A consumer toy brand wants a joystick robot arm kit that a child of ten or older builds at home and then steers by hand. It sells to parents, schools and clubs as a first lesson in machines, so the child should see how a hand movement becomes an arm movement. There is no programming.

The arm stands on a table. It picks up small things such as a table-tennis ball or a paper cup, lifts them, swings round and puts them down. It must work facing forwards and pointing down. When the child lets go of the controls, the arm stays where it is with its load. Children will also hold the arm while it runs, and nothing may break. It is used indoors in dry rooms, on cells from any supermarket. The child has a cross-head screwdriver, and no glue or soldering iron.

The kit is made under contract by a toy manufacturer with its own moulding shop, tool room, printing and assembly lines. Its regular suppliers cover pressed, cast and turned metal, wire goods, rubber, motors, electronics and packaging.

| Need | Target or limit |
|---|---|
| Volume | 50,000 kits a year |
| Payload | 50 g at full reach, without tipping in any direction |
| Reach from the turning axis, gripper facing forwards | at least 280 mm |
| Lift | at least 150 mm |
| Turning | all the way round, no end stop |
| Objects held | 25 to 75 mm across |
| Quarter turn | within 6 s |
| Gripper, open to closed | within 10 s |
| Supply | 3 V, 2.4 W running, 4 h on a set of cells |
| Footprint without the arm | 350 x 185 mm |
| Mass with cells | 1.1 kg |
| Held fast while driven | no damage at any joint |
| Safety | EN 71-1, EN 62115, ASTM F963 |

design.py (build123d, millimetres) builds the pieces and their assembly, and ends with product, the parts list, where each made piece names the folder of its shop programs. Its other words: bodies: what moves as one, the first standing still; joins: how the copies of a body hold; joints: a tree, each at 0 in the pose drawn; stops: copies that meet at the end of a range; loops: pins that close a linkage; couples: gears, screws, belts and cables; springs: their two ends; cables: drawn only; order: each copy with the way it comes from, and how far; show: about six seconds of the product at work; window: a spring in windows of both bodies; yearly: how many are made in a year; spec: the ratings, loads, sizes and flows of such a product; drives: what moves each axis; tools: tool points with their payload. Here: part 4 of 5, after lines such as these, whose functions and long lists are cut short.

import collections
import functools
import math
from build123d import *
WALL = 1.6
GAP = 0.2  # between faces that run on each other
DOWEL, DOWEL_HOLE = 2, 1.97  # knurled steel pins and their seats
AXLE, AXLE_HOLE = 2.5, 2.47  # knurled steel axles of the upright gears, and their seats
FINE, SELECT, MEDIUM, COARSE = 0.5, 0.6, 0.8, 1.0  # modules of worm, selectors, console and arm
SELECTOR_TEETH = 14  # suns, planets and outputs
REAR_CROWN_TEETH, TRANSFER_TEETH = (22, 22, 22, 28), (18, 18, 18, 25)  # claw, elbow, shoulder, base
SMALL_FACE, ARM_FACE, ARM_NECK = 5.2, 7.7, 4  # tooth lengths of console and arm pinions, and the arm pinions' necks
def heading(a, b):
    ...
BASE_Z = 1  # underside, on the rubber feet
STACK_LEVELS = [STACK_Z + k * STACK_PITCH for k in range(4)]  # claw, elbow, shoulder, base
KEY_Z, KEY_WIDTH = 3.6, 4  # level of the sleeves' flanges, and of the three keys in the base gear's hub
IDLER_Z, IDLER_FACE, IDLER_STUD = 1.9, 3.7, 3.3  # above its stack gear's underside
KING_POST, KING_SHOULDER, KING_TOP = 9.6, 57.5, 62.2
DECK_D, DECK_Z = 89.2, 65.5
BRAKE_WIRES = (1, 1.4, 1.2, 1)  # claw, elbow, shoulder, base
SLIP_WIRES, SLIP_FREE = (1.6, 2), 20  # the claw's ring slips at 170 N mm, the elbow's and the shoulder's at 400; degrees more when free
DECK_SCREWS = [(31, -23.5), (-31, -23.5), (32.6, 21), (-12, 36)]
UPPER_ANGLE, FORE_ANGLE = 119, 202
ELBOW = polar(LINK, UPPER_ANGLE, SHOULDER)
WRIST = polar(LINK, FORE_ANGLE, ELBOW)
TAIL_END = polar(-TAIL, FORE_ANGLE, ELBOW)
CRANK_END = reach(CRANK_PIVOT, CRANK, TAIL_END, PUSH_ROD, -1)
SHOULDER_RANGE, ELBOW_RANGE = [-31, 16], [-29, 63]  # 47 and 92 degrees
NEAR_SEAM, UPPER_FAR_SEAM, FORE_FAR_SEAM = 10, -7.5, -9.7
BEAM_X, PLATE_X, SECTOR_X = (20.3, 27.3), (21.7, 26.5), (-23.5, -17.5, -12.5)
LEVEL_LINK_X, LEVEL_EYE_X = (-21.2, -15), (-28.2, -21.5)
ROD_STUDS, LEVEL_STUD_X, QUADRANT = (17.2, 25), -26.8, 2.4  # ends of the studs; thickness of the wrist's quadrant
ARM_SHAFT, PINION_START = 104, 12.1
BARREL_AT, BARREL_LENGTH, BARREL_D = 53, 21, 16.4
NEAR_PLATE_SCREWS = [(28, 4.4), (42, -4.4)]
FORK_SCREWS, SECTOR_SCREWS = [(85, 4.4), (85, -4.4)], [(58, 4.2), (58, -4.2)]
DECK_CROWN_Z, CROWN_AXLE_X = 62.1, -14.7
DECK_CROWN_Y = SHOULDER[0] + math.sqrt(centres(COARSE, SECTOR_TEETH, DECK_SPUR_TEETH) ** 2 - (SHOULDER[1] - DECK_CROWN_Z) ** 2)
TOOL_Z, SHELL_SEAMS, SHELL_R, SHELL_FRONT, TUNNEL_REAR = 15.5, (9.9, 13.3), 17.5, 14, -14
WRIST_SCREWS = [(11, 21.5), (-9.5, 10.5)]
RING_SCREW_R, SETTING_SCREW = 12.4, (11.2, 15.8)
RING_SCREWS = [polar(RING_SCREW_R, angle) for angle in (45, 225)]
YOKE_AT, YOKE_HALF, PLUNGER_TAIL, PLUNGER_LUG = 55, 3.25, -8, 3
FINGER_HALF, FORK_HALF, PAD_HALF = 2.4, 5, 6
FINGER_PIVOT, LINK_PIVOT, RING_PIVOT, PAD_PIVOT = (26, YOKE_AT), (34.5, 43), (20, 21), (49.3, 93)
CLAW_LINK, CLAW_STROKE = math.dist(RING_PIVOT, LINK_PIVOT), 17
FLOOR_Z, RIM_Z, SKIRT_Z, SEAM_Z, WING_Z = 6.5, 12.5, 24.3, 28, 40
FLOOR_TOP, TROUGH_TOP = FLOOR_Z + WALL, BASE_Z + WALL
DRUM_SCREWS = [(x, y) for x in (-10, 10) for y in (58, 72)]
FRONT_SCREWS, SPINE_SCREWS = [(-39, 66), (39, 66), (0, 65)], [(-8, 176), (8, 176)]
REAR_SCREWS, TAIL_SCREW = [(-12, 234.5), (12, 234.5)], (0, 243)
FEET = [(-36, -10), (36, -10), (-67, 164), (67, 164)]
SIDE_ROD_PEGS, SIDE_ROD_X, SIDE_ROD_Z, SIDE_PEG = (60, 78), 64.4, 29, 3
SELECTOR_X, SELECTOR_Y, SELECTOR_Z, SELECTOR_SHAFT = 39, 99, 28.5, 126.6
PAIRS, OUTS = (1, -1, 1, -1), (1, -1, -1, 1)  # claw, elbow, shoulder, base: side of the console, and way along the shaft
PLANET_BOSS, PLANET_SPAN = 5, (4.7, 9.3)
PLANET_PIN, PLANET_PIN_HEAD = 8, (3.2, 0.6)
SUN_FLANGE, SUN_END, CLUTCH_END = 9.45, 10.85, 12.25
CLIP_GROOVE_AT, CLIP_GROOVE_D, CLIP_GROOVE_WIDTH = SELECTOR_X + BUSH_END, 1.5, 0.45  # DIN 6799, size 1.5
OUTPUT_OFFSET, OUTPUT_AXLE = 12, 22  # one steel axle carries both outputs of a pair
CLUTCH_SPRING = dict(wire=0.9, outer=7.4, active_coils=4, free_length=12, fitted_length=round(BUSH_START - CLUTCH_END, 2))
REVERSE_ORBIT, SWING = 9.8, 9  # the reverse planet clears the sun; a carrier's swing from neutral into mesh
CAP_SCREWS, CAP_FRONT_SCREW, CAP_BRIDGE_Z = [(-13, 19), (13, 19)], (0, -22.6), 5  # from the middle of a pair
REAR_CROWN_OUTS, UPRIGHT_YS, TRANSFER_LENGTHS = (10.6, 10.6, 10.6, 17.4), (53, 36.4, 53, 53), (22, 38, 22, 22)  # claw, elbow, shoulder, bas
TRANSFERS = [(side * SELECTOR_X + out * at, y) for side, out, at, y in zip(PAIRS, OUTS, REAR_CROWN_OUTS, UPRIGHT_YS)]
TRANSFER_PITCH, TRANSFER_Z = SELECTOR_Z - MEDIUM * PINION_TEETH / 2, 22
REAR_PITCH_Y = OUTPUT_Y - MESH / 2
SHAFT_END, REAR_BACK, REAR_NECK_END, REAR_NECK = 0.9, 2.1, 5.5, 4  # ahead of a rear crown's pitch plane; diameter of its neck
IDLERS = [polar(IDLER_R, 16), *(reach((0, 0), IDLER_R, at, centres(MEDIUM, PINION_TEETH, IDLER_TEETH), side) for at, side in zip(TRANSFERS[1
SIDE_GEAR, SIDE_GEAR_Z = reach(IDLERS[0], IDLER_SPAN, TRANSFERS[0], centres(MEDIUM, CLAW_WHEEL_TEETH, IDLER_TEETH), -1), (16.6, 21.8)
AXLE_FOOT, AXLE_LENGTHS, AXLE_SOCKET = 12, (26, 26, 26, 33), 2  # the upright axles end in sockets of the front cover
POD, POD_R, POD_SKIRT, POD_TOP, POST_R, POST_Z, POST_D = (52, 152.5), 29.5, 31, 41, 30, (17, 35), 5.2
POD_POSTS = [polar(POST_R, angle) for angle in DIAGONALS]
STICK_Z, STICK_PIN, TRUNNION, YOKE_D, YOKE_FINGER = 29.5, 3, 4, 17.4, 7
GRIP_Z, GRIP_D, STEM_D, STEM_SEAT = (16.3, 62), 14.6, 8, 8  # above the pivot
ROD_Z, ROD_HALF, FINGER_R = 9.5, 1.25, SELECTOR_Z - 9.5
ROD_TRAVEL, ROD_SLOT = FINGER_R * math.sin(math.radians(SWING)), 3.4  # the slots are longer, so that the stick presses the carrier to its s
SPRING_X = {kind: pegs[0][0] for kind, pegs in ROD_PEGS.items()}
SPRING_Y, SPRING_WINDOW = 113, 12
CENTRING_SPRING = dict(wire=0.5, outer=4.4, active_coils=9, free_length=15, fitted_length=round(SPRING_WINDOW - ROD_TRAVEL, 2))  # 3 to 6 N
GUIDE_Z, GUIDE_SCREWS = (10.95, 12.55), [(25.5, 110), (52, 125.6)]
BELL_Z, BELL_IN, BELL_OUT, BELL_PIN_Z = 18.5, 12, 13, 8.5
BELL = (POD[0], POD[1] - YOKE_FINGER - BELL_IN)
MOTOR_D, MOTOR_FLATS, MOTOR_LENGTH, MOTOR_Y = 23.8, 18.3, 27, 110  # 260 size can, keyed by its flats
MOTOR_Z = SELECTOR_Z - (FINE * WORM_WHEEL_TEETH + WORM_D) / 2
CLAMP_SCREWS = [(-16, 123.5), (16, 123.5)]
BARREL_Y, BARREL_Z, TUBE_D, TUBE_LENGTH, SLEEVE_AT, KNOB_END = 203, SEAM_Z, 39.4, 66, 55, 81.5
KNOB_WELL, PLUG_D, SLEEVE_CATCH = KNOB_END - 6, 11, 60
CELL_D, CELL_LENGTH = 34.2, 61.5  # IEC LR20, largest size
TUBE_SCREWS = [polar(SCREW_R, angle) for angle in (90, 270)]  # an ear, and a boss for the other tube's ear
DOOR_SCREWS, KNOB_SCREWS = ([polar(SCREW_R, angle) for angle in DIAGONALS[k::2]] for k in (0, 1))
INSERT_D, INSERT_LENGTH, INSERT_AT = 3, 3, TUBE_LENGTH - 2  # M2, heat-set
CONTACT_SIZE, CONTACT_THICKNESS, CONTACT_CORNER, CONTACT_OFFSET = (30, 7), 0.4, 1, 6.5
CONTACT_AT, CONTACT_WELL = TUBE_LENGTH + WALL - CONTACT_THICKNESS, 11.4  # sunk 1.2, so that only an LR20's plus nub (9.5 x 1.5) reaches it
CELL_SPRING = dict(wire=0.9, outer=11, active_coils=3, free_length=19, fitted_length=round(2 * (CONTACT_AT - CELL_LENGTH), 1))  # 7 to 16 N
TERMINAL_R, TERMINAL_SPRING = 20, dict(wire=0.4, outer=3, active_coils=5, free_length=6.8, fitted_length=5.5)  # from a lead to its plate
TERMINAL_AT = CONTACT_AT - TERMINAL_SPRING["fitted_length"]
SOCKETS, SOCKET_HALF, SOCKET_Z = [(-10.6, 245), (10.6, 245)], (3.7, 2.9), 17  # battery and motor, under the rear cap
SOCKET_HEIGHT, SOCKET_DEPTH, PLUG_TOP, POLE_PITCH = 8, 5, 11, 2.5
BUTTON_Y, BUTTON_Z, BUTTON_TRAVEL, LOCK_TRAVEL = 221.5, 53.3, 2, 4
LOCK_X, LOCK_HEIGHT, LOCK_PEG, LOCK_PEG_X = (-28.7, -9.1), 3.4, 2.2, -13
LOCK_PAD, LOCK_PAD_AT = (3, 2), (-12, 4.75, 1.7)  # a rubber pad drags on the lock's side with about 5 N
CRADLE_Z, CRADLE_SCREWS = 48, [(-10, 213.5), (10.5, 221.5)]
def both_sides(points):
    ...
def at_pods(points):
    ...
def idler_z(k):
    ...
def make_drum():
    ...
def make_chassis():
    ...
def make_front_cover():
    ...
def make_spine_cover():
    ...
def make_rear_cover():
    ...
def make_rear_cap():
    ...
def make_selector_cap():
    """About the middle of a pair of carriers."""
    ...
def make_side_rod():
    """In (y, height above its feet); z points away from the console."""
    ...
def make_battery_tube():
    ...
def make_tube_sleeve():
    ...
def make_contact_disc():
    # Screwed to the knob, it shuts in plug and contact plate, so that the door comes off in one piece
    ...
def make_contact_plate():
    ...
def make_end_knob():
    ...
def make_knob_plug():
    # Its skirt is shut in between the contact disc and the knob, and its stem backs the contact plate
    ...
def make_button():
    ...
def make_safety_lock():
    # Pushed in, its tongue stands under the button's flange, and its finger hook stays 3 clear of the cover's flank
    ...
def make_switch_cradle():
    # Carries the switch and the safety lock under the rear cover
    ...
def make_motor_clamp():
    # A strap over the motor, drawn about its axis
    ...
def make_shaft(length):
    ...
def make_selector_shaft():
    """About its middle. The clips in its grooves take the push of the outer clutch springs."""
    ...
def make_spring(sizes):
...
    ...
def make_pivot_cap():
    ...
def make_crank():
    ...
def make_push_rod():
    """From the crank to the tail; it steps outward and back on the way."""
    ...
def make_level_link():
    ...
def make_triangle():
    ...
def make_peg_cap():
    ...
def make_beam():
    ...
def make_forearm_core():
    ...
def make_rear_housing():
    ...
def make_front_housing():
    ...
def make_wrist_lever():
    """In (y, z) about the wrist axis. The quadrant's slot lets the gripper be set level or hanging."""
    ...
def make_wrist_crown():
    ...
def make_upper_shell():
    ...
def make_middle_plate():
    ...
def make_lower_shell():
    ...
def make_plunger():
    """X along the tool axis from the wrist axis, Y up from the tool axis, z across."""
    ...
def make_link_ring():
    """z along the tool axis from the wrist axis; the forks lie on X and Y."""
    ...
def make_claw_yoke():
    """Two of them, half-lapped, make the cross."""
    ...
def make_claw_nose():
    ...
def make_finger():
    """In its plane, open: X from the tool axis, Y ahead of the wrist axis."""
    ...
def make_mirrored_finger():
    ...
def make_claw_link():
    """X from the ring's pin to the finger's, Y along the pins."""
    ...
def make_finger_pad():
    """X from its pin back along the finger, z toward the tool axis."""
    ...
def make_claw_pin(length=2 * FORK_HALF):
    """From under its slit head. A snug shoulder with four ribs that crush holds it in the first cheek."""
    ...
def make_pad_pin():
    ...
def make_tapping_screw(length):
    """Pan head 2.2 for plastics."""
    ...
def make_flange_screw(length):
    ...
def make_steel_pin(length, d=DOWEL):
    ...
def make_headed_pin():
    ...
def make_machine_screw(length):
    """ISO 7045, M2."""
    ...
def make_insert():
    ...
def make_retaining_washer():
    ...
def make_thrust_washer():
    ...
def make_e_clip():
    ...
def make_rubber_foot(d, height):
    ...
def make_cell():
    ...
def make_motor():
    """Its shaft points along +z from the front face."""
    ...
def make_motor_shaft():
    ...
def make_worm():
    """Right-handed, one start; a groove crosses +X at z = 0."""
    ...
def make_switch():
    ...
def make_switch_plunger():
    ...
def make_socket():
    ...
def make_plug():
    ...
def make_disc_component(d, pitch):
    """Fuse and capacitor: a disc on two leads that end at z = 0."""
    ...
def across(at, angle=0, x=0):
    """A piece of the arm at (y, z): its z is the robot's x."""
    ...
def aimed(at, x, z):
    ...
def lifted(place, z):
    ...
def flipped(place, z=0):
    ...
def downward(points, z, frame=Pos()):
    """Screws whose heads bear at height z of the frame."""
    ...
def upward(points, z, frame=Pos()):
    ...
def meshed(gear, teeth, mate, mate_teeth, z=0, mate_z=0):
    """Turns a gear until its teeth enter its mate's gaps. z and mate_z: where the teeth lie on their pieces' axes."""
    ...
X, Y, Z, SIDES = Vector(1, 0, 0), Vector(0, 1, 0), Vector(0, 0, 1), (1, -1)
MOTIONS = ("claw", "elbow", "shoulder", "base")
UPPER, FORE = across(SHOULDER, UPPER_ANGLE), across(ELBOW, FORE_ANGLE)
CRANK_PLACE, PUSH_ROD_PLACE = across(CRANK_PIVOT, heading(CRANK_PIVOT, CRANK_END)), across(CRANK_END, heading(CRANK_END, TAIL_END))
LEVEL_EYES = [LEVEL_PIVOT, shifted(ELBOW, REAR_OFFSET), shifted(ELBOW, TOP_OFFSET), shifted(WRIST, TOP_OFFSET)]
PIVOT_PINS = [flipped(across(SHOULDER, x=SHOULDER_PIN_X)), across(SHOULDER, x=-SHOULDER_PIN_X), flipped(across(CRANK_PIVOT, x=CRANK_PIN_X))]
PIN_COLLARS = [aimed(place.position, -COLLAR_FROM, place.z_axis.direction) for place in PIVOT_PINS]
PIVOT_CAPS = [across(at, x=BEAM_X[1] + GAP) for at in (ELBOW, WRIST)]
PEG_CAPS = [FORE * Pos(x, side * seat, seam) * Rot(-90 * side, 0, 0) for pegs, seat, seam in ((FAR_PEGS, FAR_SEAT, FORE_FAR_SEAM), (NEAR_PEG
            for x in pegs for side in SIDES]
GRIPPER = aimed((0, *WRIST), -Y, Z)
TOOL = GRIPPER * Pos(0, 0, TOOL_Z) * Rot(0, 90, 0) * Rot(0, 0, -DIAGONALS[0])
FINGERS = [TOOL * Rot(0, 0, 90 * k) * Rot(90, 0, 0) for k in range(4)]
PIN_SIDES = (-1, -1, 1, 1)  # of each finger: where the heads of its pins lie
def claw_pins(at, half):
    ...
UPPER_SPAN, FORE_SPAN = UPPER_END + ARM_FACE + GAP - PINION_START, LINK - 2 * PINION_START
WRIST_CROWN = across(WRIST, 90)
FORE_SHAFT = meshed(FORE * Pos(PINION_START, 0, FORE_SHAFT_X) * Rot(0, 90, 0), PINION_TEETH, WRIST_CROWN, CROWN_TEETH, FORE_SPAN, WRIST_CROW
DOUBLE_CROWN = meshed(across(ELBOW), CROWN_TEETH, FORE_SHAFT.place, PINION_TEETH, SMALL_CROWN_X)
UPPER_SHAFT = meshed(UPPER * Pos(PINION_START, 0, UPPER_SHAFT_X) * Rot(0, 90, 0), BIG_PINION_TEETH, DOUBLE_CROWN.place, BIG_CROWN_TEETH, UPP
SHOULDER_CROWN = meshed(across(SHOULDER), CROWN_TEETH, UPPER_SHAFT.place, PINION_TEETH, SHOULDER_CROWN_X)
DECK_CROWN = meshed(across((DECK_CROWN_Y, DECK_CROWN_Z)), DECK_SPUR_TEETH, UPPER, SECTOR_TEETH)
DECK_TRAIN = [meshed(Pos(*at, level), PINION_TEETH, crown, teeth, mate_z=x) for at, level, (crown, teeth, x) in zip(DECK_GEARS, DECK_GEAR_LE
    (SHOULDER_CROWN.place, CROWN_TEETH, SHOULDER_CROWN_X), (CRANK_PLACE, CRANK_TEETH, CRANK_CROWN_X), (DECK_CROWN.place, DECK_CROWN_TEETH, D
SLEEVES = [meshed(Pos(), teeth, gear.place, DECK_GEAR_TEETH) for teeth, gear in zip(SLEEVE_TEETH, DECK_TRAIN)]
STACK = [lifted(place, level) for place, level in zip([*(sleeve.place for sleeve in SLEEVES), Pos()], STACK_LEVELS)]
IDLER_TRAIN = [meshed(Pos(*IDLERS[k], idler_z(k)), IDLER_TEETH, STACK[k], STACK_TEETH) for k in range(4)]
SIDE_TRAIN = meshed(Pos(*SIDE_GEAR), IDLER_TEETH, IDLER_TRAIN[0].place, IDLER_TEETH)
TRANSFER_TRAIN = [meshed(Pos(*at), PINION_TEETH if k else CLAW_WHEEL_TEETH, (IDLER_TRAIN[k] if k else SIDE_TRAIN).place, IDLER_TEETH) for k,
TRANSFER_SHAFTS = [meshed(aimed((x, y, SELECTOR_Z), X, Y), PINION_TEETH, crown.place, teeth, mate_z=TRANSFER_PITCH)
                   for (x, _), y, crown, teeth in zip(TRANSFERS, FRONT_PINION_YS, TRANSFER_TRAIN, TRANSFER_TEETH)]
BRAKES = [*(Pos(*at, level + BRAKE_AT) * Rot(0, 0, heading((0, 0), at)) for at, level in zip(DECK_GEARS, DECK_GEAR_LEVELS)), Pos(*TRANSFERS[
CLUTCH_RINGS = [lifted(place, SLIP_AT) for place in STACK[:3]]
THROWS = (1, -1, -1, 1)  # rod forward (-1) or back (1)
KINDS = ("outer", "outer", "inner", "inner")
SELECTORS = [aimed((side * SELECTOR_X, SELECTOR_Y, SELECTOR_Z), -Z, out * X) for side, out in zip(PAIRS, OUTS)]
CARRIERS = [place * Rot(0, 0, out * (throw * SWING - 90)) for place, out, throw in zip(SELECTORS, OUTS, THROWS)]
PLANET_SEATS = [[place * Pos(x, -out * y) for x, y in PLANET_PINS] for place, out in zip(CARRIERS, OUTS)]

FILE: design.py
def selector_train(k, turn=0):
    """The output, turned so far, and the gears from the planet that is in mesh with it round to the one that runs free."""
    forward, middle, reverse = PLANET_SEATS[k]
    train = [Pos(0, -OUTPUT_OFFSET, 0) * SELECTORS[k] * Rot(0, 0, turn)]
    for place in [forward, SELECTORS[k], middle, reverse][::THROWS[k]]:
        train.append(meshed(place, SELECTOR_TEETH, train[-1], SELECTOR_TEETH).place)
    return train


def output_turn(k):
    """Where an output stands so that the free planet also finds a gap when the carrier swings over."""
    output, *_, free = selector_train(k)
    swung = CARRIERS[k] * Rot(0, 0, -2 * OUTS[k] * THROWS[k] * SWING) * CARRIERS[k].inverse() * free
    return (swung.inverse() * meshed(swung, SELECTOR_TEETH, output, SELECTOR_TEETH).place).orientation.Z / 2


SELECTOR_TRAINS = [selector_train(k, output_turn(k)) for k in range(4)]
OUTPUTS = [train[0] for train in SELECTOR_TRAINS]
FORWARD_PLANETS, SUNS, MIDDLE_PLANETS, REVERSE_PLANETS = zip(*[train[1:][::throw] for train, throw in zip(SELECTOR_TRAINS, THROWS)])
REAR_CROWNS = [meshed(aimed((x, REAR_PITCH_Y, SELECTOR_Z), X, Y), teeth, output, SELECTOR_TEETH, mate_z=out - SELECT * teeth / 2)
               for (x, _), teeth, output, out in zip(TRANSFERS, REAR_CROWN_TEETH, OUTPUTS, REAR_CROWN_OUTS)]
E_CLIPS = [aimed((side * (CLIP_GROOVE_AT + 0.02), SELECTOR_Y, SELECTOR_Z), -Z, side * X) for side in SIDES]
WORM_WHEEL = aimed((0, SELECTOR_Y, SELECTOR_Z), -Z, X)
MOTOR = aimed((0, MOTOR_Y, MOTOR_Z), X, -Y)
WORM = aimed((0, SELECTOR_Y, MOTOR_Z), Z, -Y)
BELL_TURN = math.degrees(math.asin(ROD_TRAVEL / BELL_OUT))
STICK_LEAN = math.degrees(math.atan(BELL_IN / (STICK_Z - BELL_Z) * math.tan(math.radians(BELL_TURN))))
STICK_PUSH = math.degrees(math.atan(ROD_TRAVEL / (STICK_Z - ROD_Z) * math.cos(math.radians(STICK_LEAN))))
turned_over = lambda side: Rot(0, 90 - 90 * side, 0)
PODS = [Pos(at) for at in at_pods([(0, 0)])]
YOKES = [lifted(pod, STICK_Z) * Rot(0, STICK_LEAN, 0) for pod in PODS]
STICKS = [yoke * Rot(throw * STICK_PUSH, 0, 0) for yoke, throw in zip(YOKES, THROWS)]
BELLS = [Pos(side * BELL[0], BELL[1], BELL_Z) * Rot(0, 0, BELL_TURN) * turned_over(side) for side in SIDES]
SLIDERS = [Pos(0, throw * ROD_TRAVEL, ROD_Z) * turned_over(side) for side, throw in zip(PAIRS, THROWS)]
CENTRING_SPRINGS = [aimed((side * SPRING_X[kind], SPRING_Y + throw * SPRING_WINDOW / 2, ROD_Z), X, -throw * Y) for side, kind, throw in zip(PAIRS, KINDS, THROWS)]
BARRELS = [aimed((0, BARREL_Y, BARREL_Z), Y, side * X) for side in SIDES]
DOOR, CLOSED_END = BARRELS
SWITCH = Pos(0, BUTTON_Y, CRADLE_Z + WALL)
FUSE = SWITCH * aimed((-3, 2.7, -11.6), Z, -X)
CAPACITOR = Pos(0, MOTOR_Y + MOTOR_LENGTH + 2.5, MOTOR_Z + 3.4)

if __name__ == "__main__":
    short_screw, long_screw, flange_screw = make_tapping_screw(6.5), make_tapping_screw(9.5), make_flange_screw(6)
    dowel = {length: make_steel_pin(length) for length in (12, 16, 20, OUTPUT_AXLE, *TRANSFER_LENGTHS)}
    axle, planet_pin = {length: make_steel_pin(length, AXLE) for length in AXLE_LENGTHS}, make_headed_pin()
    post_screw, end_screw, door_screw, e_clip = make_tapping_screw(25), make_tapping_screw(13), make_machine_screw(8), make_e_clip()
    insert, retaining_washer, socket, plug, terminal_spring = make_insert(), make_retaining_washer(), make_socket(), make_plug(), make_spring(TERMINAL_SPRING)
    foot, thrust_washer, cell = make_rubber_foot(8, BASE_Z), make_thrust_washer(), make_cell()
    selector_cap, side_rod, battery_tube, tube_sleeve = make_selector_cap(), make_side_rod(), make_battery_tube(), make_tube_sleeve()
    contact_disc, contact_plate, end_knob, knob_plug = make_contact_disc(), make_contact_plate(), make_end_knob(), make_knob_plug()
    clutch_collar, shaft_bush, clutch_spring, sun, planet = make_clutch_collar(), make_shaft_bush(), make_spring(CLUTCH_SPRING), make_sun(), make_planet()
    carrier, mirrored_carrier, clutch_plate, output = make_carrier(), make_mirrored_carrier(), make_clutch_plate(), make_output()
    small_pinion, rear_crown, idler, stack_gear = make_small_pinion(), make_rear_crown(REAR_CROWN_TEETH[0]), make_idler(), make_stack_gear()
    lean_slider, centring_spring, guide_plate, post_cap = make_lean_slider(), make_spring(CENTRING_SPRING), make_guide_plate(), make_post_cap()
    bell_crank, pod_post, pod_ring, pod_bezel = make_bell_crank(), make_pod_post(), make_pod_ring(), make_pod_bezel()
    stick_yoke, stick_stem, stick_grip, grip_cap = make_stick_yoke(), make_stick_stem(), make_stick_grip(), make_grip_cap()
    deck_gear, pivot_pin, pin_collar, pivot_cap, peg_cap = make_deck_gear(), make_pivot_pin(), make_pin_collar(), make_pivot_cap(), make_peg_cap()
    arm_shaft, arm_pinion, thumb_barrel, level_link = make_shaft(ARM_SHAFT), make_arm_pinion(), make_thumb_barrel(), make_level_link()
    claw_yoke, finger, mirrored_finger, claw_link, finger_pad = make_claw_yoke(), make_finger(), make_mirrored_finger(), make_claw_link(), make_finger_pad()
    claw_pin, pad_peg, brake_ring, arm_clutch_ring = make_claw_pin(), make_pad_pin(), make_brake_ring(BRAKE_WIRES[0]), make_clutch_ring(SLIP_WIRES[1])
    arm_shafts = ((UPPER_SHAFT.place, UPPER_SPAN), (FORE_SHAFT.place, FORE_SPAN))
    assembly = Compound(children=[
        Pos() * make_drum(),  # Drum-1
        Pos() * make_chassis(),  # Chassis-1
        Pos() * make_front_cover(),  # Front cover-1
        Pos() * make_spine_cover(),  # Spine cover-1
        Pos() * make_rear_cover(),  # Rear cover-1
        Pos() * make_rear_cap(),  # Rear cap-1
        *[Pos(side * SELECTOR_X, SELECTOR_Y, SELECTOR_Z) * selector_cap for side in SIDES],  # Selector cap
        *[aimed((side * SIDE_ROD_X, 0, SIDE_ROD_Z), Y, side * X) * side_rod for side in SIDES],  # Side rod
        *[place * foot for place in downward(FEET, BASE_Z)],  # Foot
        *[place * short_screw for place in downward(DRUM_SCREWS, FLOOR_TOP)],  # Drum screw
        *[place * long_screw for place in upward(FRONT_SCREWS, SEAM_Z - WALL)],  # Front cover screw
        *[place * short_screw for place in downward(SPINE_SCREWS, SEAM_Z + WALL)],  # Spine cover screw
        *[place * short_screw for place in downward(REAR_SCREWS, SEAM_Z + WALL)],  # Rear cover screw
        flipped(Pos(*TAIL_SCREW, SEAM_Z - WALL)) * long_screw,  # Rear cap screw-1
        *[place * short_screw for side in SIDES for place in downward(CAP_SCREWS, WALL, Pos(side * SELECTOR_X, SELECTOR_Y, SELECTOR_Z))],  # Selector cap screw
        *[Pos(side * SELECTOR_X, SELECTOR_Y + CAP_FRONT_SCREW[1], SELECTOR_Z + CAP_BRIDGE_Z + WALL) * short_screw for side in SIDES],  # Bridge screw

        *[place * battery_tube for place in BARRELS],  # Battery tube
        *[place * Pos(*TUBE_SCREWS[0], WALL) * short_screw for place in BARRELS],  # Tube screw
        *[place * Pos(TERMINAL_R, 0, TERMINAL_AT) * terminal_spring for place in BARRELS],  # Terminal spring
        *[place * tube_sleeve for place in BARRELS],  # Tube sleeve
        *[place * contact_disc for place in BARRELS],  # Contact disc
        *[place * Pos(CONTACT_OFFSET, 0, CONTACT_AT) * contact_plate for place in BARRELS],  # Contact plate
        *[place * end_knob for place in BARRELS],  # End knob
        *[lifted(place, KNOB_WELL) * knob_plug for place in BARRELS],  # Knob plug
        *[place * short_screw for barrel_place in BARRELS for place in downward(KNOB_SCREWS, TUBE_LENGTH + 2 * WALL, barrel_place)],  # Knob screw
        *[place * door_screw for place in downward(DOOR_SCREWS, TUBE_LENGTH + 2 * WALL, DOOR)],  # Door screw
        *[place * retaining_washer for place in downward(DOOR_SCREWS, INSERT_AT + 0.1, DOOR)],  # Retaining washer
        *[place * insert for place in downward(DOOR_SCREWS, INSERT_AT, DOOR)],  # Door insert
        *[place * end_screw for place in downward(DOOR_SCREWS, TUBE_LENGTH + 2 * WALL, CLOSED_END)],  # End screw
        *[lifted(DOOR, CONTACT_AT - n * CELL_LENGTH) * cell for n in (1, 2)],  # Cell
        lifted(DOOR, -CONTACT_AT) * make_spring(CELL_SPRING),  # Cell spring-1
        *[place * socket for place in downward(SOCKETS, SOCKET_Z)],  # Socket
        *[place * plug for place in downward(SOCKETS, SOCKET_Z)],  # Plug
        Pos(0, BUTTON_Y, CRADLE_Z) * make_switch_cradle(),  # Switch cradle-1
        *[place * short_screw for place in upward(CRADLE_SCREWS, CRADLE_Z)],  # Cradle screw
        SWITCH * make_switch(),  # Switch-1
        SWITCH * make_switch_plunger(),  # Switch plunger-1
        Pos(0, BUTTON_Y, BUTTON_Z) * make_button(),  # Button-1
        SWITCH * make_safety_lock(),  # Safety lock-1
        SWITCH * aimed(LOCK_PAD_AT, X, Y) * make_rubber_foot(*LOCK_PAD),  # Lock pad-1
        FUSE * make_disc_component(7, 5),  # Fuse-1
        CAPACITOR * make_disc_component(5, 12),  # Capacitor-1
        MOTOR * make_motor(),  # Motor-1
        MOTOR * make_motor_shaft(),  # Motor shaft-1
        WORM * make_worm(),  # Worm-1
        Pos(0, CLAMP_SCREWS[0][1], MOTOR_Z) * make_motor_clamp(),  # Motor clamp-1
        *[place * short_screw for place in downward(CLAMP_SCREWS, MOTOR_Z + WALL)],  # Clamp screw

        WORM_WHEEL * make_selector_shaft(),  # Selector shaft-1
        *[place * e_clip for place in E_CLIPS],  # Shaft clip
        WORM_WHEEL * make_worm_wheel(),  # Worm wheel-1
        *[place * clutch_collar for place in SELECTORS[:2]],  # Clutch collar
        *[place * shaft_bush for place in SELECTORS],  # Shaft bush
        *[lifted(place, CLUTCH_END) * clutch_spring for place in SELECTORS],  # Clutch spring
        *[place * clutch_plate for place in SELECTORS],  # Clutch plate
        *[place * sun for place in SUNS],  # Sun
        *[CARRIERS[k] * carrier for k in (1, 2)],  # Carrier
        *[CARRIERS[k] * mirrored_carrier for k in (0, 3)],  # Mirrored carrier
        *[lifted(place, PLANET_SPAN[1] - PLANET_PIN_HEAD[1]) * planet_pin for seats in PLANET_SEATS for place in seats],  # Planet pin
        *[place * planet for places in zip(FORWARD_PLANETS, MIDDLE_PLANETS, REVERSE_PLANETS) for place in places],  # Planet
        *[lifted(place, -OUTPUT_AXLE / 2) * dowel[OUTPUT_AXLE] for place in OUTPUTS[:2]],  # Output axle
        *[place * output for place in OUTPUTS],  # Output
        *[gear.place * rear_crown for gear in REAR_CROWNS[:3]],  # Rear crown
        REAR_CROWNS[3].place * make_rear_crown(REAR_CROWN_TEETH[3]),  # Base rear crown-1
        *[gear.place * small_pinion for gear in TRANSFER_SHAFTS],  # Small pinion
        *[flipped(REAR_CROWNS[k].place, -SHAFT_END) * dowel[TRANSFER_LENGTHS[k]] for k in (0, 2, 3)],  # Transfer shaft
        flipped(REAR_CROWNS[1].place, -SHAFT_END) * dowel[TRANSFER_LENGTHS[1]],  # Long transfer shaft-1
        *[Pos(*at, AXLE_FOOT) * axle[AXLE_LENGTHS[0]] for at in TRANSFERS[:3]],  # Upright axle
        Pos(*TRANSFERS[3], AXLE_FOOT) * axle[AXLE_LENGTHS[3]],  # Long upright axle-1
        TRANSFER_TRAIN[0].place * make_transfer_crown(0),  # Claw transfer crown-1
        TRANSFER_TRAIN[1].place * make_transfer_crown(1),  # Elbow transfer crown-1
        TRANSFER_TRAIN[2].place * make_transfer_crown(2),  # Shoulder transfer crown-1
        TRANSFER_TRAIN[3].place * make_transfer_crown(3),  # Base transfer crown-1
        SIDE_TRAIN.place * make_side_gear(),  # Side gear-1
        flipped(Pos(*SIDE_GEAR, SIDE_GEAR_Z[0] - GAP)) * flange_screw,  # Side gear screw-1
        *[gear.place * idler for gear in IDLER_TRAIN],  # Idler
        *[Pos(*at, idler_z(k) + IDLER_STUD) * flange_screw for k, at in enumerate(IDLERS)],  # Idler screw
        *[place * stack_gear for place in STACK[:3]],  # Stack gear
        STACK[3] * make_base_gear(),  # Base gear-1
        SLEEVES[0].place * make_sleeve(0),  # Claw sleeve-1
        SLEEVES[1].place * make_sleeve(1),  # Elbow sleeve-1
        SLEEVES[2].place * make_sleeve(2),  # Shoulder sleeve-1
        CLUTCH_RINGS[0] * make_clutch_ring(SLIP_WIRES[0]),  # Claw clutch ring-1
        *[place * arm_clutch_ring for place in CLUTCH_RINGS[1:]],  # Arm clutch ring

        SLIDERS[0] * make_push_slider(),  # Push slider-1
        SLIDERS[1] * make_mirrored_push_slider(),  # Mirrored push slider-1
        *[place * lean_slider for place in SLIDERS[2:]],  # Lean slider
        *[place * centring_spring for place in CENTRING_SPRINGS],  # Centring spring
        *[Pos(0, 0, sum(GUIDE_Z) / 2) * turned_over(side) * guide_plate for side in SIDES],  # Guide plate
        *[place * short_screw for place in downward(both_sides(GUIDE_SCREWS), GUIDE_Z[1])],  # Guide screw
        *[place * bell_crank for place in BELLS],  # Bell crank
        *[Pos(0, 0, BELL_PIN_Z - BELL_Z) * place * Pos(-BELL_OUT, 0) * turned_over(side) * dowel[12] for place, side in zip(BELLS, SIDES)],  # Bell pin
        *[place * flange_screw for place in downward(both_sides([BELL]), BELL_Z + ROD_HALF + GAP)],  # Bell screw
        *[Pos(at) * pod_post for at in at_pods(POD_POSTS)],  # Pod post
        *[place * pod_ring for place in PODS],  # Pod ring
        *[place * post_screw for place in downward(at_pods(POD_POSTS), POST_Z[1] + WALL)],  # Pod screw
        *[place * post_cap for place in downward(at_pods(POD_POSTS[1:3]), POD_TOP + 2)],  # Post cap
        *[place * pod_bezel for place in PODS],  # Pod bezel

        *[place * stick_yoke for place in YOKES],  # Stick yoke
        *[place * aimed((-8, 0, 0), Z, X) * dowel[16] for place in YOKES],  # Stick pin
        *[place * aimed((0, 0, 0), Z, X) * stick_stem for place in STICKS],  # Stick stem
        *[place * stick_grip for place in STICKS],  # Stick grip
        *[lifted(place, GRIP_Z[0] + STEM_SEAT + WALL) * short_screw for place in STICKS],  # Grip screw
        *[lifted(place, GRIP_Z[1]) * grip_cap for place in STICKS],  # Grip cap

        Pos() * make_tub(),  # Tub-1
        Pos() * make_deck(),  # Deck-1
        *[place * long_screw for place in downward(DECK_SCREWS, DECK_Z - WALL - 0.4)],  # Deck screw
        Pos(0, 0, KING_TOP) * flange_screw,  # King screw-1
        *[gear.place * deck_gear for gear in DECK_TRAIN],  # Deck gear
        *[place * brake_ring for place in BRAKES[::3]],  # Brake ring
        BRAKES[1] * make_brake_ring(BRAKE_WIRES[1]),  # Elbow brake ring-1
        BRAKES[2] * make_brake_ring(BRAKE_WIRES[2]),  # Shoulder brake ring-1
        DECK_CROWN.place * make_deck_crown(),  # Deck crown-1
        across((DECK_CROWN_Y, DECK_CROWN_Z), x=CROWN_AXLE_X - 20) * dowel[20],  # Crown axle-1
        *[place * pivot_pin for place in PIVOT_PINS],  # Pivot pin
        *[place * pin_collar for place in PIN_COLLARS],  # Pin collar

        UPPER * make_upper_core(),  # Upper core-1
        UPPER * make_near_plate(),  # Near plate-1
        UPPER * make_sector_plate(),  # Sector plate-1
        UPPER * make_fork(),  # Fork-1
        *[place * short_screw for place in upward(NEAR_PLATE_SCREWS + FORK_SCREWS, NEAR_SEAM - WALL, UPPER)],  # Core screw
        *[place * long_screw for place in upward(SECTOR_SCREWS, UPPER_FAR_SEAM - WALL, UPPER)],  # Sector screw
        SHOULDER_CROWN.place * make_shoulder_crown(),  # Shoulder crown-1
        DOUBLE_CROWN.place * make_double_crown(),  # Double crown-1
        *[lifted(place, (span - ARM_SHAFT) / 2) * arm_shaft for place, span in arm_shafts],  # Arm shaft
        *[lifted(place, BARREL_AT + BARREL_LENGTH / 2 + 0.25 - PINION_START) * thumb_barrel for place, _ in arm_shafts],  # Thumb barrel
        *[lifted(place, at - PINION_START) * thrust_washer for place, _ in arm_shafts for at in (BARREL_AT - 0.35, BARREL_AT + BARREL_LENGTH + 0.35)],  # Thrust washer
        *[place * arm_pinion for place in (UPPER_SHAFT.place, FORE_SHAFT.place, flipped(FORE_SHAFT.place, FORE_SPAN))],  # Arm pinion
        flipped(UPPER_SHAFT.place, UPPER_SPAN) * make_elbow_pinion(),  # Elbow pinion-1
        CRANK_PLACE * make_crank(),  # Crank-1
        PUSH_ROD_PLACE * make_push_rod(),  # Push rod-1
        *[across(at, x=x) * flange_screw for at, x in zip((CRANK_END, TAIL_END), ROD_STUDS)],  # Rod screw
        *[across(at, angle) * level_link for at, angle in zip(LEVEL_EYES[::2], (UPPER_ANGLE, FORE_ANGLE))],  # Level link
        *[flipped(across(at, x=LEVEL_STUD_X)) * flange_screw for at in LEVEL_EYES],  # Link screw
        across(ELBOW) * make_triangle(),  # Triangle-1
        FORE * make_beam(),  # Beam-1
        FORE * make_forearm_core(),  # Forearm core-1
        FORE * make_rear_housing(),  # Rear housing-1
        FORE * make_front_housing(),  # Front housing-1
        *[place * peg_cap for place in PEG_CAPS],  # Peg cap
        *[place * pivot_cap for place in PIVOT_CAPS],  # Pivot cap
        *[lifted(place, WALL) * short_screw for place in PIVOT_CAPS],  # Pivot cap screw

        across(WRIST) * make_wrist_lever(),  # Wrist lever-1
        WRIST_CROWN * make_wrist_crown(),  # Wrist crown-1
        GRIPPER * make_lower_shell(),  # Lower shell-1
        GRIPPER * make_middle_plate(),  # Middle plate-1
        GRIPPER * make_upper_shell(),  # Upper shell-1
        *[place * long_screw for place in downward(WRIST_SCREWS, SHELL_SEAMS[1] + WALL, GRIPPER)],  # Shell screw
        GRIPPER * aimed((SETTING_SCREW[0], LEVEL_EYE_X[1] - QUADRANT, SETTING_SCREW[1]), X, -Y) * make_flange_screw(8),  # Setting screw-1
        GRIPPER * Pos(0, 0, TOOL_Z) * Rot(90, 0, 0) * make_plunger(),  # Plunger-1
        TOOL * make_link_ring(),  # Link ring-1
        *[place * short_screw for place in downward(RING_SCREWS, SHELL_FRONT + WALL, TOOL)],  # Ring screw
        *[place * claw_yoke for place in (lifted(TOOL, YOKE_AT), flipped(TOOL * Rot(0, 0, 90), YOKE_AT))],  # Claw yoke
        lifted(TOOL, YOKE_AT + YOKE_HALF) * make_claw_nose(),  # Claw nose-1
        lifted(TOOL, YOKE_AT + YOKE_HALF + WALL) * short_screw,  # Nose screw-1
        *[place * finger for place in FINGERS[::2]],  # Finger
        *[place * mirrored_finger for place in FINGERS[1::2]],  # Mirrored finger
        *[place * Pos(RING_PIVOT) * Rot(0, 0, heading(RING_PIVOT, LINK_PIVOT)) * Rot(90, 0, 0) * claw_link for place in FINGERS],  # Claw link
        *[place * aimed((*PAD_PIVOT, 0), -Y, -X) * finger_pad for place in FINGERS],  # Finger pad
        *[place * claw_pin for place in claw_pins(RING_PIVOT, FORK_HALF + 0.1)],  # Ring pin
        *[place * claw_pin for place in claw_pins(FINGER_PIVOT, FORK_HALF)],  # Yoke pin
        *[place * claw_pin for place in claw_pins(LINK_PIVOT, FORK_HALF)],  # Link pin
        *[place * pad_peg for place in claw_pins(PAD_PIVOT, PAD_HALF)],  # Pad pin
    ])


# ---- Product
def some(name, *numbers):
    return [f"{name}-{n}" for n in numbers]


def every(name, count):
    return some(name, *range(1, count + 1))


def first(*names):
    return [f"{name}-1" for name in names]


def xyz(vector):
    return [round(value, 4) + 0.0 for value in vector]


def made(material, finish, *names):
    return {name: {"folder": name.lower().replace(" ", "_"), "material": material, "finish": finish} for name in names}


def bought(part, *names, **more):
    return {name: {"bought": part, **more} for name in names}


def flanged(length, *names):
    thread = {"male": True, "d": 2.6, "pitch": -0.9, "from": [0, 0, 0], "to": [0, 0, -length]}
    return bought(f"flanged tapping screw 2.6 x {length}", *names, material="steel", finish="zinc steel", threads=[thread])


def knurled(length, *names, d=DOWEL, kind="steel pin", where="at one end"):
    return bought(f"{kind} {d} x {length}, straight knurl {where}", *names, material="steel", finish="steel")


def hinge(name, on, place, z=0, moves=None, **more):
    """About the z of a place."""
    return {"name": name, "type": "hinge", "on": on, "moves": moves or name, "at": xyz(lifted(place, z).position), "axis": xyz(place.z_axis.direction), **more}


def slide(name, on, place, axis, moves=None, **more):
    return {**hinge(name, on, place, moves=moves, **more), "type": "slide", "axis": xyz(axis)}


def pinned(body, other, place, **more):
    return {"between": [body, other], "at": xyz(place.position), "axis": xyz(place.z_axis.direction), **more}


def geared(follows, drive, ratio, copy, mate):
    return {"follows": follows, "drive": drive, "ratio": ratio, "between": [copy, mate]}


def put(copies, way, travel=60):
    return {"put": [copies] if isinstance(copies, str) else copies, "from": xyz(way), "travel": travel}


def steered(copies, *moves):
    return {"put": [copies] if isinstance(copies, str) else copies, "path": [xyz(move) for move in moves]}


def group(name, start, *steps):
    return {"group": name, "steps": [{"put": [start] if isinstance(start, str) else start}, *steps]}


def duct(side):
    """A battery lead's way from its terminal spring to the middle of the barrel."""
    return [(side * x, BARREL_Y + TERMINAL_R, BARREL_Z) for x in (TERMINAL_AT, 56, 30, 8)]


def into(socket, side, plug=False):
    """A lead's straight way into a socket from below, or into its plug from above; the plus lead is on the outer side (1)."""
    x, y = SOCKETS[socket]
    return [(x + math.copysign(POLE_PITCH / 2, x) * side, y, SOCKET_Z + z) for z in ((PLUG_TOP + 4.5, PLUG_TOP) if plug else (-4.5, 0))]


def wire(finish, *points):
    ways = [Vector(b) - Vector(a) for a, b in zip((points[0], *points), (*points[1:], points[-1]))]
    return {"d": 1, "finish": finish, "through": [["frame", xyz(point), xyz(way.normalized())] for point, way in zip(points, ways)]}


GREY, WHITE, BLACK, RED, YELLOW, DARK = (f"#{colour} plastic" for colour in ("d4d4d6", "ececec", "2b2b2d", "c8242b", "f2b41c", "58595b"))
ABS, POM = "ABS", "acetal (POM)"
CARRIER_COPIES = ("Mirrored carrier-1", "Carrier-1", "Carrier-2", "Mirrored carrier-2")
SLIDER_COPIES, REAR_CROWN_COPIES = first("Push slider", "Mirrored push slider") + every("Lean slider", 2), every("Rear crown", 3) + ["Base rear crown-1"]
DECK_GEAR_COPIES, BRAKE_COPIES = every("Deck gear", 3), first("Brake ring", "Elbow brake ring", "Shoulder brake ring") + ["Brake ring-2"]
AXLE_COPIES = every("Upright axle", 3) + ["Long upright axle-1"]
SHAFT_COPIES = ("Transfer shaft-1", "Long transfer shaft-1", "Transfer shaft-2", "Transfer shaft-3")
TRANSFER_COPIES, STACK_COPIES = [f"{motion.title()} transfer crown-1" for motion in MOTIONS], every("Stack gear", 3) + ["Base gear-1"]
SLEEVE_COPIES = [f"{motion.title()} sleeve-1" for motion in MOTIONS[:3]]
CLUTCH_RING_COPIES = ["Claw clutch ring-1", *every("Arm clutch ring", 2)]
FINGER_COPIES = [f"{name}-{n}" for n in (1, 2) for name in ("Finger", "Mirrored finger")]
HANDS, MOTOR_TAGS = ("near", "far"), (MOTOR_Y + MOTOR_LENGTH + 3.5, MOTOR_Z + 3.2)
ALONG_UPPER, ALONG_FORE, UNDER_FORE = UPPER.x_axis.direction, FORE.x_axis.direction, FORE.y_axis.direction
PICK_AND_PLACE = (  # base, shoulder, elbow, claw, seconds
    (0, 15, 4, 0, 1.3), (0, 15, 4, CLAW_STROKE, 0.9),  # reach down and grip
    (0, -25, -5, CLAW_STROKE, 1.3), (-80, -25, -5, CLAW_STROKE, 1.2),  # lift and swing
    (-80, 14, -16, CLAW_STROKE, 1.1), (-80, 14, -16, 0, 0.8),  # reach out and let go
)


def selector_gears(k):
    """Body and copy of each gear in SELECTOR_TRAINS[k]."""
    gears = [("forward planet", f"Planet-{3 * k + 1}"), ("sun", f"Sun-{k + 1}"), ("middle planet", f"Planet-{3 * k + 2}"), ("reverse planet", f"Planet-{3 * k + 3}")]
    return [(f"{MOTIONS[k]} {body}", copy) for body, copy in (("output", f"Output-{k + 1}"), *gears[::THROWS[k]])]


def three_of(name, k):
    return some(name, *range(3 * k + 1, 3 * k + 4))


def motion_bodies(k, motion):
    n = k + 1
    return {f"{motion} slider": [SLIDER_COPIES[k]], f"{motion} carrier": [CARRIER_COPIES[k], *three_of("Planet pin", k)],
            **{body: [copy] for body, copy in selector_gears(k)},
            f"{motion} transfer shaft": [SHAFT_COPIES[k], f"Small pinion-{n}", REAR_CROWN_COPIES[k]],
            f"{motion} transfer crown": [TRANSFER_COPIES[k]], f"{motion} idler": [f"Idler-{n}"],
            **({f"{motion} stack gear": [STACK_COPIES[k], CLUTCH_RING_COPIES[k]], f"{motion} sleeve": [SLEEVE_COPIES[k]],
                f"{motion} deck gear": [DECK_GEAR_COPIES[k]]} if k < 3 else {})}


def motion_joints(k, motion):
    return [slide(f"{motion} slider", "frame", SLIDERS[k] * Pos(SPRING_X[KINDS[k]], SPRING_Y), Y), hinge(f"{motion} carrier", "frame", CARRIERS[k], 1),
            *[hinge(body, f"{motion} carrier" if n else "frame", place, sum(PLANET_SPAN) / 2)
              for n, ((body, _), place) in enumerate(zip(selector_gears(k), SELECTOR_TRAINS[k]))],
            hinge(f"{motion} transfer shaft", "frame", TRANSFER_SHAFTS[k].place, SMALL_FACE + 1),
            hinge(f"{motion} transfer crown", "frame", TRANSFER_TRAIN[k].place, TRANSFER_Z + 1),
            hinge(f"{motion} idler", "frame", IDLER_TRAIN[k].place, 2),
            *([hinge(f"{motion} stack gear", "frame", STACK[k], 2), hinge(f"{motion} sleeve", "turntable", SLEEVES[k].place, STACK_LEVELS[k] + KEY_Z + 1),
               hinge(f"{motion} deck gear", "turntable", DECK_TRAIN[k].place, 2)] if k < 3 else [])]


def motion_couples(k, motion):
    n, gears = k + 1, selector_gears(k)
    before = (f"{motion} idler", f"Idler-{n}") if k else ("side gear", "Side gear-1")
    return [*([geared(f"{motion} sleeve", f"{motion} deck gear", SLEEVES[k].ratio, SLEEVE_COPIES[k], DECK_GEAR_COPIES[k])] if k < 3 else []),
            geared(f"{motion} idler", f"{motion} stack gear" if k < 3 else "base", IDLER_TRAIN[k].ratio, f"Idler-{n}", STACK_COPIES[k]),
            *([] if k else [geared("side gear", "claw idler", SIDE_TRAIN.ratio, "Side gear-1", "Idler-1")]),
            geared(f"{motion} transfer crown", before[0], TRANSFER_TRAIN[k].ratio, TRANSFER_COPIES[k], before[1]),
            geared(f"{motion} transfer shaft", f"{motion} transfer crown", TRANSFER_SHAFTS[k].ratio, f"Small pinion-{n}", TRANSFER_COPIES[k]),
            geared(f"{motion} output", f"{motion} transfer shaft", 1 / REAR_CROWNS[k].ratio, f"Output-{n}", REAR_CROWN_COPIES[k]),
            *[geared(body, drive, -1, copy, mate) for (drive, mate), (body, copy) in zip(gears, gears[1:])]]


def stick_joints(k, hand):
    return [hinge(f"{hand} lean", "frame", YOKES[k] * Rot(-90, 0, 0), moves=f"{hand} yoke", range=[-2 * STICK_LEAN, 0], holds_by="posed"),
            hinge(f"{hand} push", f"{hand} yoke", YOKES[k] * Rot(0, 90, 0), moves=f"{hand} stick", range=sorted((-2 * THROWS[k] * STICK_PUSH, 0)), holds_by="posed"),
            hinge(f"{hand} bell crank", "frame", Pos(BELLS[k].position))]


def stick_loops(k, hand):
    tip, finger_tip = STICKS[k].z_axis.direction, YOKES[k].z_axis.direction
    return [pinned(f"{MOTIONS[k]} slider", f"{hand} stick", Pos(lifted(STICKS[k], (ROD_Z - STICK_Z) / tip.Z).position), type="slot", along=xyz(X)),
            pinned(f"{hand} bell crank", f"{hand} yoke", Pos((YOKES[k] * Pos(0, -YOKE_FINGER, (BELL_Z - STICK_Z) / finger_tip.Z)).position), type="slot",
                   along=xyz(BELLS[k].y_axis.direction)),
            pinned(f"{MOTIONS[k + 2]} slider", f"{hand} bell crank", Pos((BELLS[k] * Pos(-BELL_OUT, 0)).position), type="slot", along=xyz(X))]


def selector_stack(k):
    """What sits on the shaft, from a collar on."""
    return [f"@{MOTIONS[k]} carrier", *(f"{name}-{k + 1}" for name in ("Sun", "Clutch plate", "Clutch spring", "Shaft bush"))]


def end_steps(n, way):
    """Knob, plug, contact plate and disc, screwed together."""
    return [put(f"Contact plate-{n}", way, 20), put(f"Knob plug-{n}", way, 20), put(f"End knob-{n}", way, 25), put(some("Knob screw", 2 * n - 1, 2 * n), way, 25)]


def stick_steps(k, hand):
    n, up = k + 1, STICKS[k].z_axis.direction
    posts = range(4 * k + 1, 4 * k + 5)
    return [group(f"{hand} gimbal", f"Stick yoke-{n}", put(f"Stick stem-{n}", up), put(f"Stick pin-{n}", YOKES[k].x_axis.direction, 25)),
            group(f"{hand} pod", f"Pod ring-{n}", steered(f"@{hand} gimbal", 4.4 * Z, 8 * YOKES[k].z_axis.direction, 40 * Z),
                  steered(f"Pod bezel-{n}", 4.5 * Z, 3.4 * up + 1.7 * YOKES[k].z_axis.direction, 30 * up),
                  put(f"Stick grip-{n}", up), put(f"Grip screw-{n}", up), put(f"Grip cap-{n}", up)),
            put(some("Pod post", *posts), Z), steered(f"@{hand} pod", 2.6 * up, 90 * Z), put(some("Pod screw", *posts), Z), put(some("Post cap", 2 * n - 1, 2 * n), Z)]


def finger_steps(k):
    n, side, out = k + 1, PIN_SIDES[k] * FINGERS[k].z_axis.direction, FINGERS[k].x_axis.direction
    return [put(f"Claw link-{n}", out), put(f"Ring pin-{n}", side, 20), put(FINGER_COPIES[k], out), put(some("Yoke pin", n), side, 20), put(f"Link pin-{n}", side, 20),
            put(f"Finger pad-{n}", -out, 15), put(f"Pad pin-{n}", side, 20)]


product = {
    "name": "Joystick robot arm kit",
    "yearly": 50000,
    "pieces": {
        **made(ABS, BLACK, "Drum", "Chassis", "Rear cap", "Tube sleeve", "End knob", "Switch cradle", "Motor clamp", "Guide plate", "Pod bezel", "Deck",
               "Upper core", "Forearm core", "Middle plate", "Link ring", "Claw yoke"),
        **made(ABS, WHITE, "Front cover", "Spine cover", "Rear cover", "Selector cap", "Battery tube", "Pod ring"),
        **made(ABS, GREY, "Stick grip", "Tub", "Near plate", "Fork", "Post cap", "Push rod", "Level link", "Triangle", "Beam", "Rear housing",
               "Front housing", "Peg cap", "Pivot cap", "Wrist lever", "Lower shell", "Upper shell", "Finger", "Mirrored finger"),
        **made(ABS, RED, "Contact disc", "Button", "Safety lock", "Pod post", "Grip cap"),
        **made(ABS, YELLOW, "Side rod", "Knob plug", "Claw nose", "Claw link"),
        **made(POM, WHITE, "Worm wheel", "Shaft bush", "Sun", "Planet", "Stick yoke", "Claw sleeve", "Elbow sleeve", "Shoulder sleeve"),
        **made("PA6", WHITE, "Clutch collar", "Clutch plate"), **made(POM, GREY, "Crank", "Sector plate"), **made(POM, DARK, "Pad pin", "Base gear"),
        **made(POM, RED, "Carrier", "Mirrored carrier", "Output", "Rear crown", "Base rear crown", "Small pinion", "Claw transfer crown", "Elbow transfer crown",
               "Shoulder transfer crown", "Base transfer crown", "Idler", "Stick stem", "Deck gear", "Deck crown", "Pivot pin", "Pin collar",
               "Thumb barrel", "Arm pinion", "Elbow pinion", "Wrist crown"),
        **made(POM, YELLOW, "Side gear", "Stack gear", "Push slider", "Mirrored push slider", "Lean slider", "Bell crank", "Shoulder crown", "Double crown", "Plunger"),
        **{name: {"folder": "claw_pin", "material": POM, "finish": finish} for name, finish in (("Ring pin", BLACK), ("Yoke pin", BLACK), ("Link pin", YELLOW))},
        **made("TPE", DARK, "Finger pad"),
        **made("free-cutting steel 11SMn30", "zinc steel", "Selector shaft", "Arm shaft"),
        **made("stainless steel 304", "stainless steel", "Centring spring"),
        **made("spring steel", "nickel", "Clutch spring", "Cell spring", "Terminal spring", "Brake ring", "Elbow brake ring", "Shoulder brake ring",
               "Claw clutch ring", "Arm clutch ring"),
        **made("brass C260", "nickel", "Contact plate"),
        **bought("TAPPING 2.2x6.5", "Drum screw", "Spine cover screw", "Rear cover screw", "Selector cap screw", "Cradle screw", "Clamp screw", "Guide screw",
                 "Bridge screw", "Tube screw", "Knob screw", "Grip screw", "Core screw", "Pivot cap screw", "Ring screw", "Nose screw"),
        **bought("TAPPING 2.2x25", "Pod screw"), **bought("TAPPING 2.2x13", "End screw"), **bought("DIN6799 1.5", "Shaft clip"),
        **bought("ISO7045 M2x8", "Door screw"), **bought("INSERT M2x3", "Door insert"),
        **bought("screw retaining washer M2, 4 x 0.4", "Retaining washer", material="PA6", finish=WHITE),
        **bought("TAPPING 2.2x9.5", "Front cover screw", "Rear cap screw", "Deck screw", "Sector screw", "Shell screw"),
        **flanged(6, "Side gear screw", "Idler screw", "Bell screw", "King screw", "Rod screw", "Link screw"), **flanged(8, "Setting screw"),
        **knurled(PLANET_PIN, "Planet pin", kind="flat-headed steel pin"), **knurled(12, "Bell pin"), **knurled(16, "Stick pin"), **knurled(20, "Crown axle"),
        **knurled(TRANSFER_LENGTHS[0], "Transfer shaft", where="at both ends"), **knurled(TRANSFER_LENGTHS[1], "Long transfer shaft", where="at both ends"),
        **knurled(AXLE_LENGTHS[0], "Upright axle", d=AXLE), **knurled(AXLE_LENGTHS[3], "Long upright axle", d=AXLE),
        **bought(f"ISO2338 {DOWEL}x{OUTPUT_AXLE}", "Output axle"),
        **bought("NYLON M2.5", "Thrust washer"), **bought("FOOT 8x1", "Foot"), **bought("FOOT 3x2", "Lock pad"),
        **bought("keyed 2-pole wire socket, 2.5 pitch, 3 A", "Socket", material="PA6", finish=WHITE),
        **bought("keyed 2-pole wire plug, 2.5 pitch, 3 A", "Plug", material="PA6", finish=WHITE),
        **bought("alkaline D cell LR20 1.5 V", "Cell", material="steel", finish="#3a3a3c paint", grams=140),
        **bought("DC motor 260, 3 V 6000 rpm 2 W", "Motor", material="steel", finish="zinc steel", grams=28),
        **bought("DC motor 260, 3 V 6000 rpm 2 W", "Motor shaft", material="steel", finish="steel"),
        **bought("motor worm module 0.5, bore 2", "Worm", material=POM, finish=WHITE),
        **bought("latching push switch 8 x 8, 30 V 3 A", "Switch", "Switch plunger", material="PA6", finish=BLACK),
        **bought("resettable fuse 1.1 A 16 V", "Fuse", material="epoxy", finish=YELLOW, grams=0.3),
        **bought("ceramic capacitor 100 nF 50 V", "Capacitor", material="ceramic", finish="#c9803a paint", grams=0.2),
    },
    "bodies": {
        "frame": ["Drum-1"],
        "turntable": [*first("Tub", "Deck", "Base gear", "Crown axle"), *every("Deck screw", 4), *BRAKE_COPIES[:3], *every("Pivot pin", 3), *every("Pin collar", 3)],
        "upper arm": [*first("Upper core", "Near plate", "Sector plate", "Fork", "Pivot cap", "Pivot cap screw"), *every("Core screw", 4), *every("Sector screw", 2)],
        "forearm": [*first("Beam", "Forearm core", "Rear housing", "Front housing"), *every("Peg cap", 8)],
        "wrist lever": ["Wrist lever-1", "Pivot cap-2", "Pivot cap screw-2"],
        "gripper": [*first("Lower shell", "Middle plate", "Upper shell", "Setting screw", "Link ring"), *every("Shell screw", 2), *every("Ring screw", 2),
                    *every("Ring pin", 4)],
        "plunger": [*first("Plunger", "Claw nose", "Nose screw"), *every("Claw yoke", 2), *every("Yoke pin", 4)],
        **{f"finger {n}": [FINGER_COPIES[n - 1], f"Finger pad-{n}", f"Pad pin-{n}"] for n in (1, 2, 3, 4)},
        **{f"claw link {n}": [f"Claw link-{n}", f"Link pin-{n}"] for n in (1, 2, 3, 4)},
        "crank": first("Crank", "Rod screw"), "push rod": ["Push rod-1", "Rod screw-2"], "triangle": ["Triangle-1"],
        "rear link": ["Level link-1", *some("Link screw", 1, 2)], "front link": ["Level link-2", *some("Link screw", 3, 4)],
        "wrist crown": ["Wrist crown-1"], "double crown": ["Double crown-1"], "shoulder crown": ["Shoulder crown-1"], "deck crown": ["Deck crown-1"],
        "side gear": ["Side gear-1"],
        "upper washer": ["Thrust washer-1"], "upper shaft": [*first("Arm shaft", "Thumb barrel", "Arm pinion", "Elbow pinion"), "Thrust washer-2"],
        "fore washer": ["Thrust washer-3"], "fore shaft": ["Arm shaft-2", "Thumb barrel-2", *some("Arm pinion", 2, 3), "Thrust washer-4"],
        **{body: copies for k, motion in enumerate(MOTIONS) for body, copies in motion_bodies(k, motion).items()},
        **{f"{hand} {body}": [f"{name}-{n}" for name in names] for n, hand in enumerate(HANDS, 1)
           for body, names in (("yoke", ("Stick yoke", "Stick pin")), ("stick", ("Stick stem", "Stick grip", "Grip screw", "Grip cap")),
                               ("bell crank", ("Bell crank", "Bell pin")))},
        "selector shaft": [*first("Selector shaft", "Worm wheel"), *every("Clutch collar", 2), *every("Shaft bush", 4), *every("Clutch spring", 4),
                           *every("Clutch plate", 4), *every("Shaft clip", 2)],
        "motor": first("Motor shaft", "Worm"), "button": first("Button", "Switch plunger"), "safety lock": ["Safety lock-1"],
    },
    "joins": [
        *[[foot, base, "glue"] for foot, base in zip(every("Foot", 4), ("Drum-1", "Drum-1", "Chassis-1", "Chassis-1"))],
        ["Lock pad-1", "Switch cradle-1", "glue"],
        ["Front cover-1", "Chassis-1", "snap"],
        *[[f"{a}-{n}", f"{b}-{n}", "snap"] for n in (1, 2) for a, b in (("Tube sleeve", "Battery tube"), ("Pod bezel", "Pod ring"))],
        *[[f"Pivot pin-{n}", f"Pin collar-{n}", "snap"] for n in (1, 2, 3)],
        ["Fuse-1", "Switch-1", "solder"], ["Capacitor-1", "Motor-1", "solder"], ["Cell spring-1", "Contact plate-2", "solder"],
        *[[f"{a}-{n}", f"{b}-{n}", "press"] for n in (1, 2)
          for a, b in (("Stick pin", "Stick yoke"), ("Grip cap", "Stick grip"), ("Bell pin", "Bell crank"), ("Thumb barrel", "Arm shaft"),
                       ("Plug", "Socket"), ("Retaining washer", "Door screw"))],
        *[[copy, "Chassis-1", "press"] for copy in (*AXLE_COPIES, *every("Socket", 2))],
        *[[insert, "Tube sleeve-1", "press"] for insert in every("Door insert", 2)],
        *[[cap, f"Pod ring-{n // 2 + 1}", "press"] for n, cap in enumerate(every("Post cap", 4))],
        *[[*first(a, b), "press"] for a, b in (("Worm", "Motor shaft"), ("Switch", "Switch cradle"), ("Button", "Switch plunger"), ("Crown axle", "Deck"),
                ("Sector plate", "Fork"), ("Elbow pinion", "Arm shaft"))],
        *[[pin, carrier, "press"] for k, carrier in enumerate(CARRIER_COPIES) for pin in three_of("Planet pin", k)],
        *[[hub, "Selector shaft-1", "press"] for hub in ("Worm wheel-1", *every("Clutch collar", 2), *every("Shaft bush", 4))],
        *[[gear, shaft, "press"] for k, shaft in enumerate(SHAFT_COPIES) for gear in (f"Small pinion-{k + 1}", REAR_CROWN_COPIES[k])],
        *[[f"Arm pinion-{n}", f"Arm shaft-{shaft}", "press"] for n, shaft in ((1, 1), (2, 2), (3, 2))],
        *[[pin, "Deck-1", "press"] for pin in every("Pivot pin", 3)],
        *[[cap, half, "press"] for n, cap in enumerate(every("Peg cap", 8))
          for half in ("Forearm core-1", ("Rear housing-1", "Front housing-1", "Beam-1", "Beam-1")[n // 2])],
        *[[f"{pin}-{n}", eye, "press"] for n in (1, 2, 3, 4)
          for pin, eye in (("Ring pin", "Link ring-1"), ("Yoke pin", f"Claw yoke-{2 - n % 2}"), ("Link pin", f"Claw link-{n}"),
                           ("Pad pin", FINGER_COPIES[n - 1]), ("Pad pin", f"Finger pad-{n}"))],
    ],
    "joints": [
        # The base has no stop, and turns on without end
        hinge("base", "frame", Pos(), KING_TOP - 1, moves="turntable", range=[-180, 180]),
        # No controller ends the shoulder's range: the deck's fins stop the upper arm, and the clutch slips
        hinge("shoulder", "turntable", UPPER, moves="upper arm", range=SHOULDER_RANGE),
        # With the upper arm upright, the crank lands on the deck a little past the raised end; leaning out, the elbow opens to ELBOW_STRETCH
        # Lowered, it ends on the lugs in its hub or on the push rod's lug, before crank and rod come into line
        hinge("elbow", "upper arm", FORE, moves="forearm", range=ELBOW_RANGE, after={"shoulder": -31}),
        hinge("wrist", "forearm", across(WRIST), BEAM_X[0] + 3, moves="wrist lever"),
        hinge("wrist setting", "wrist lever", across(WRIST), 12, moves="gripper", range=[0, 90], holds_by=["Setting screw-1", "Wrist lever-1"]),
        slide("claw", "gripper", TOOL, Y, moves="plunger", range=[0, CLAW_STROKE], after={"base": 0, "shoulder": 0, "elbow": 0}),
        *[hinge(f"finger {n}", "plunger", place * Pos(FINGER_PIVOT)) for n, place in enumerate(FINGERS, 1)],
        *[hinge(f"claw link {n}", "gripper", place * Pos(RING_PIVOT)) for n, place in enumerate(FINGERS, 1)],
        hinge("crank", "turntable", CRANK_PLACE, 12), hinge("push rod", "crank", PUSH_ROD_PLACE, 13), hinge("triangle", "upper arm", across(ELBOW), -21),
        hinge("rear link", "turntable", across(LEVEL_EYES[0]), -24), hinge("front link", "triangle", across(LEVEL_EYES[2]), -24),
        hinge("wrist crown", "gripper", WRIST_CROWN, -10), hinge("double crown", "triangle", DOUBLE_CROWN.place),
        hinge("shoulder crown", "turntable", SHOULDER_CROWN.place, 20),
        hinge("fore washer", "forearm", FORE_SHAFT.place, BARREL_AT - PINION_START), hinge("fore shaft", "fore washer", FORE_SHAFT.place, ARM_FACE + 1),
        hinge("upper washer", "upper arm", UPPER_SHAFT.place, BARREL_AT - PINION_START), hinge("upper shaft", "upper washer", UPPER_SHAFT.place, ARM_FACE + 1),
        hinge("deck crown", "turntable", DECK_CROWN.place, -24), hinge("side gear", "frame", SIDE_TRAIN.place, 18),
        *[joint for k, motion in enumerate(MOTIONS) for joint in motion_joints(k, motion)],
        *[joint for k, hand in enumerate(HANDS) for joint in stick_joints(k, hand)],
        hinge("motor", "frame", WORM, -15), hinge("selector shaft", "frame", WORM_WHEEL),
        slide("button", "frame", SWITCH, -Z, range=[0, BUTTON_TRAVEL], holds_by=first("Switch plunger", "Switch")),
        slide("safety lock", "frame", SWITCH * Pos(LOCK_PEG_X, 0, 1), X, range=[0, LOCK_TRAVEL], holds_by=first("Lock pad", "Safety lock")),
    ],
    "stops": [
        *[{"joint": "safety lock", "at": at, "between": first("Safety lock", "Switch cradle")} for at in (0, LOCK_TRAVEL)],
        {"joint": "button", "at": 0, "between": first("Button", "Rear cover")}, {"joint": "button", "at": BUTTON_TRAVEL, "between": first("Switch plunger", "Switch")},
        *[{"joint": "wrist setting", "at": at, "between": first("Setting screw", "Wrist lever")} for at in (0, 90)],
        {"joint": "elbow", "at": ELBOW_RANGE[1], "between": first("Beam", "Fork")}, {"joint": "claw", "at": 0, "between": first("Plunger", "Upper shell")},
        *[{"joint": "shoulder", "at": at, "between": first("Sector plate", "Deck")} for at in SHOULDER_RANGE],
    ],
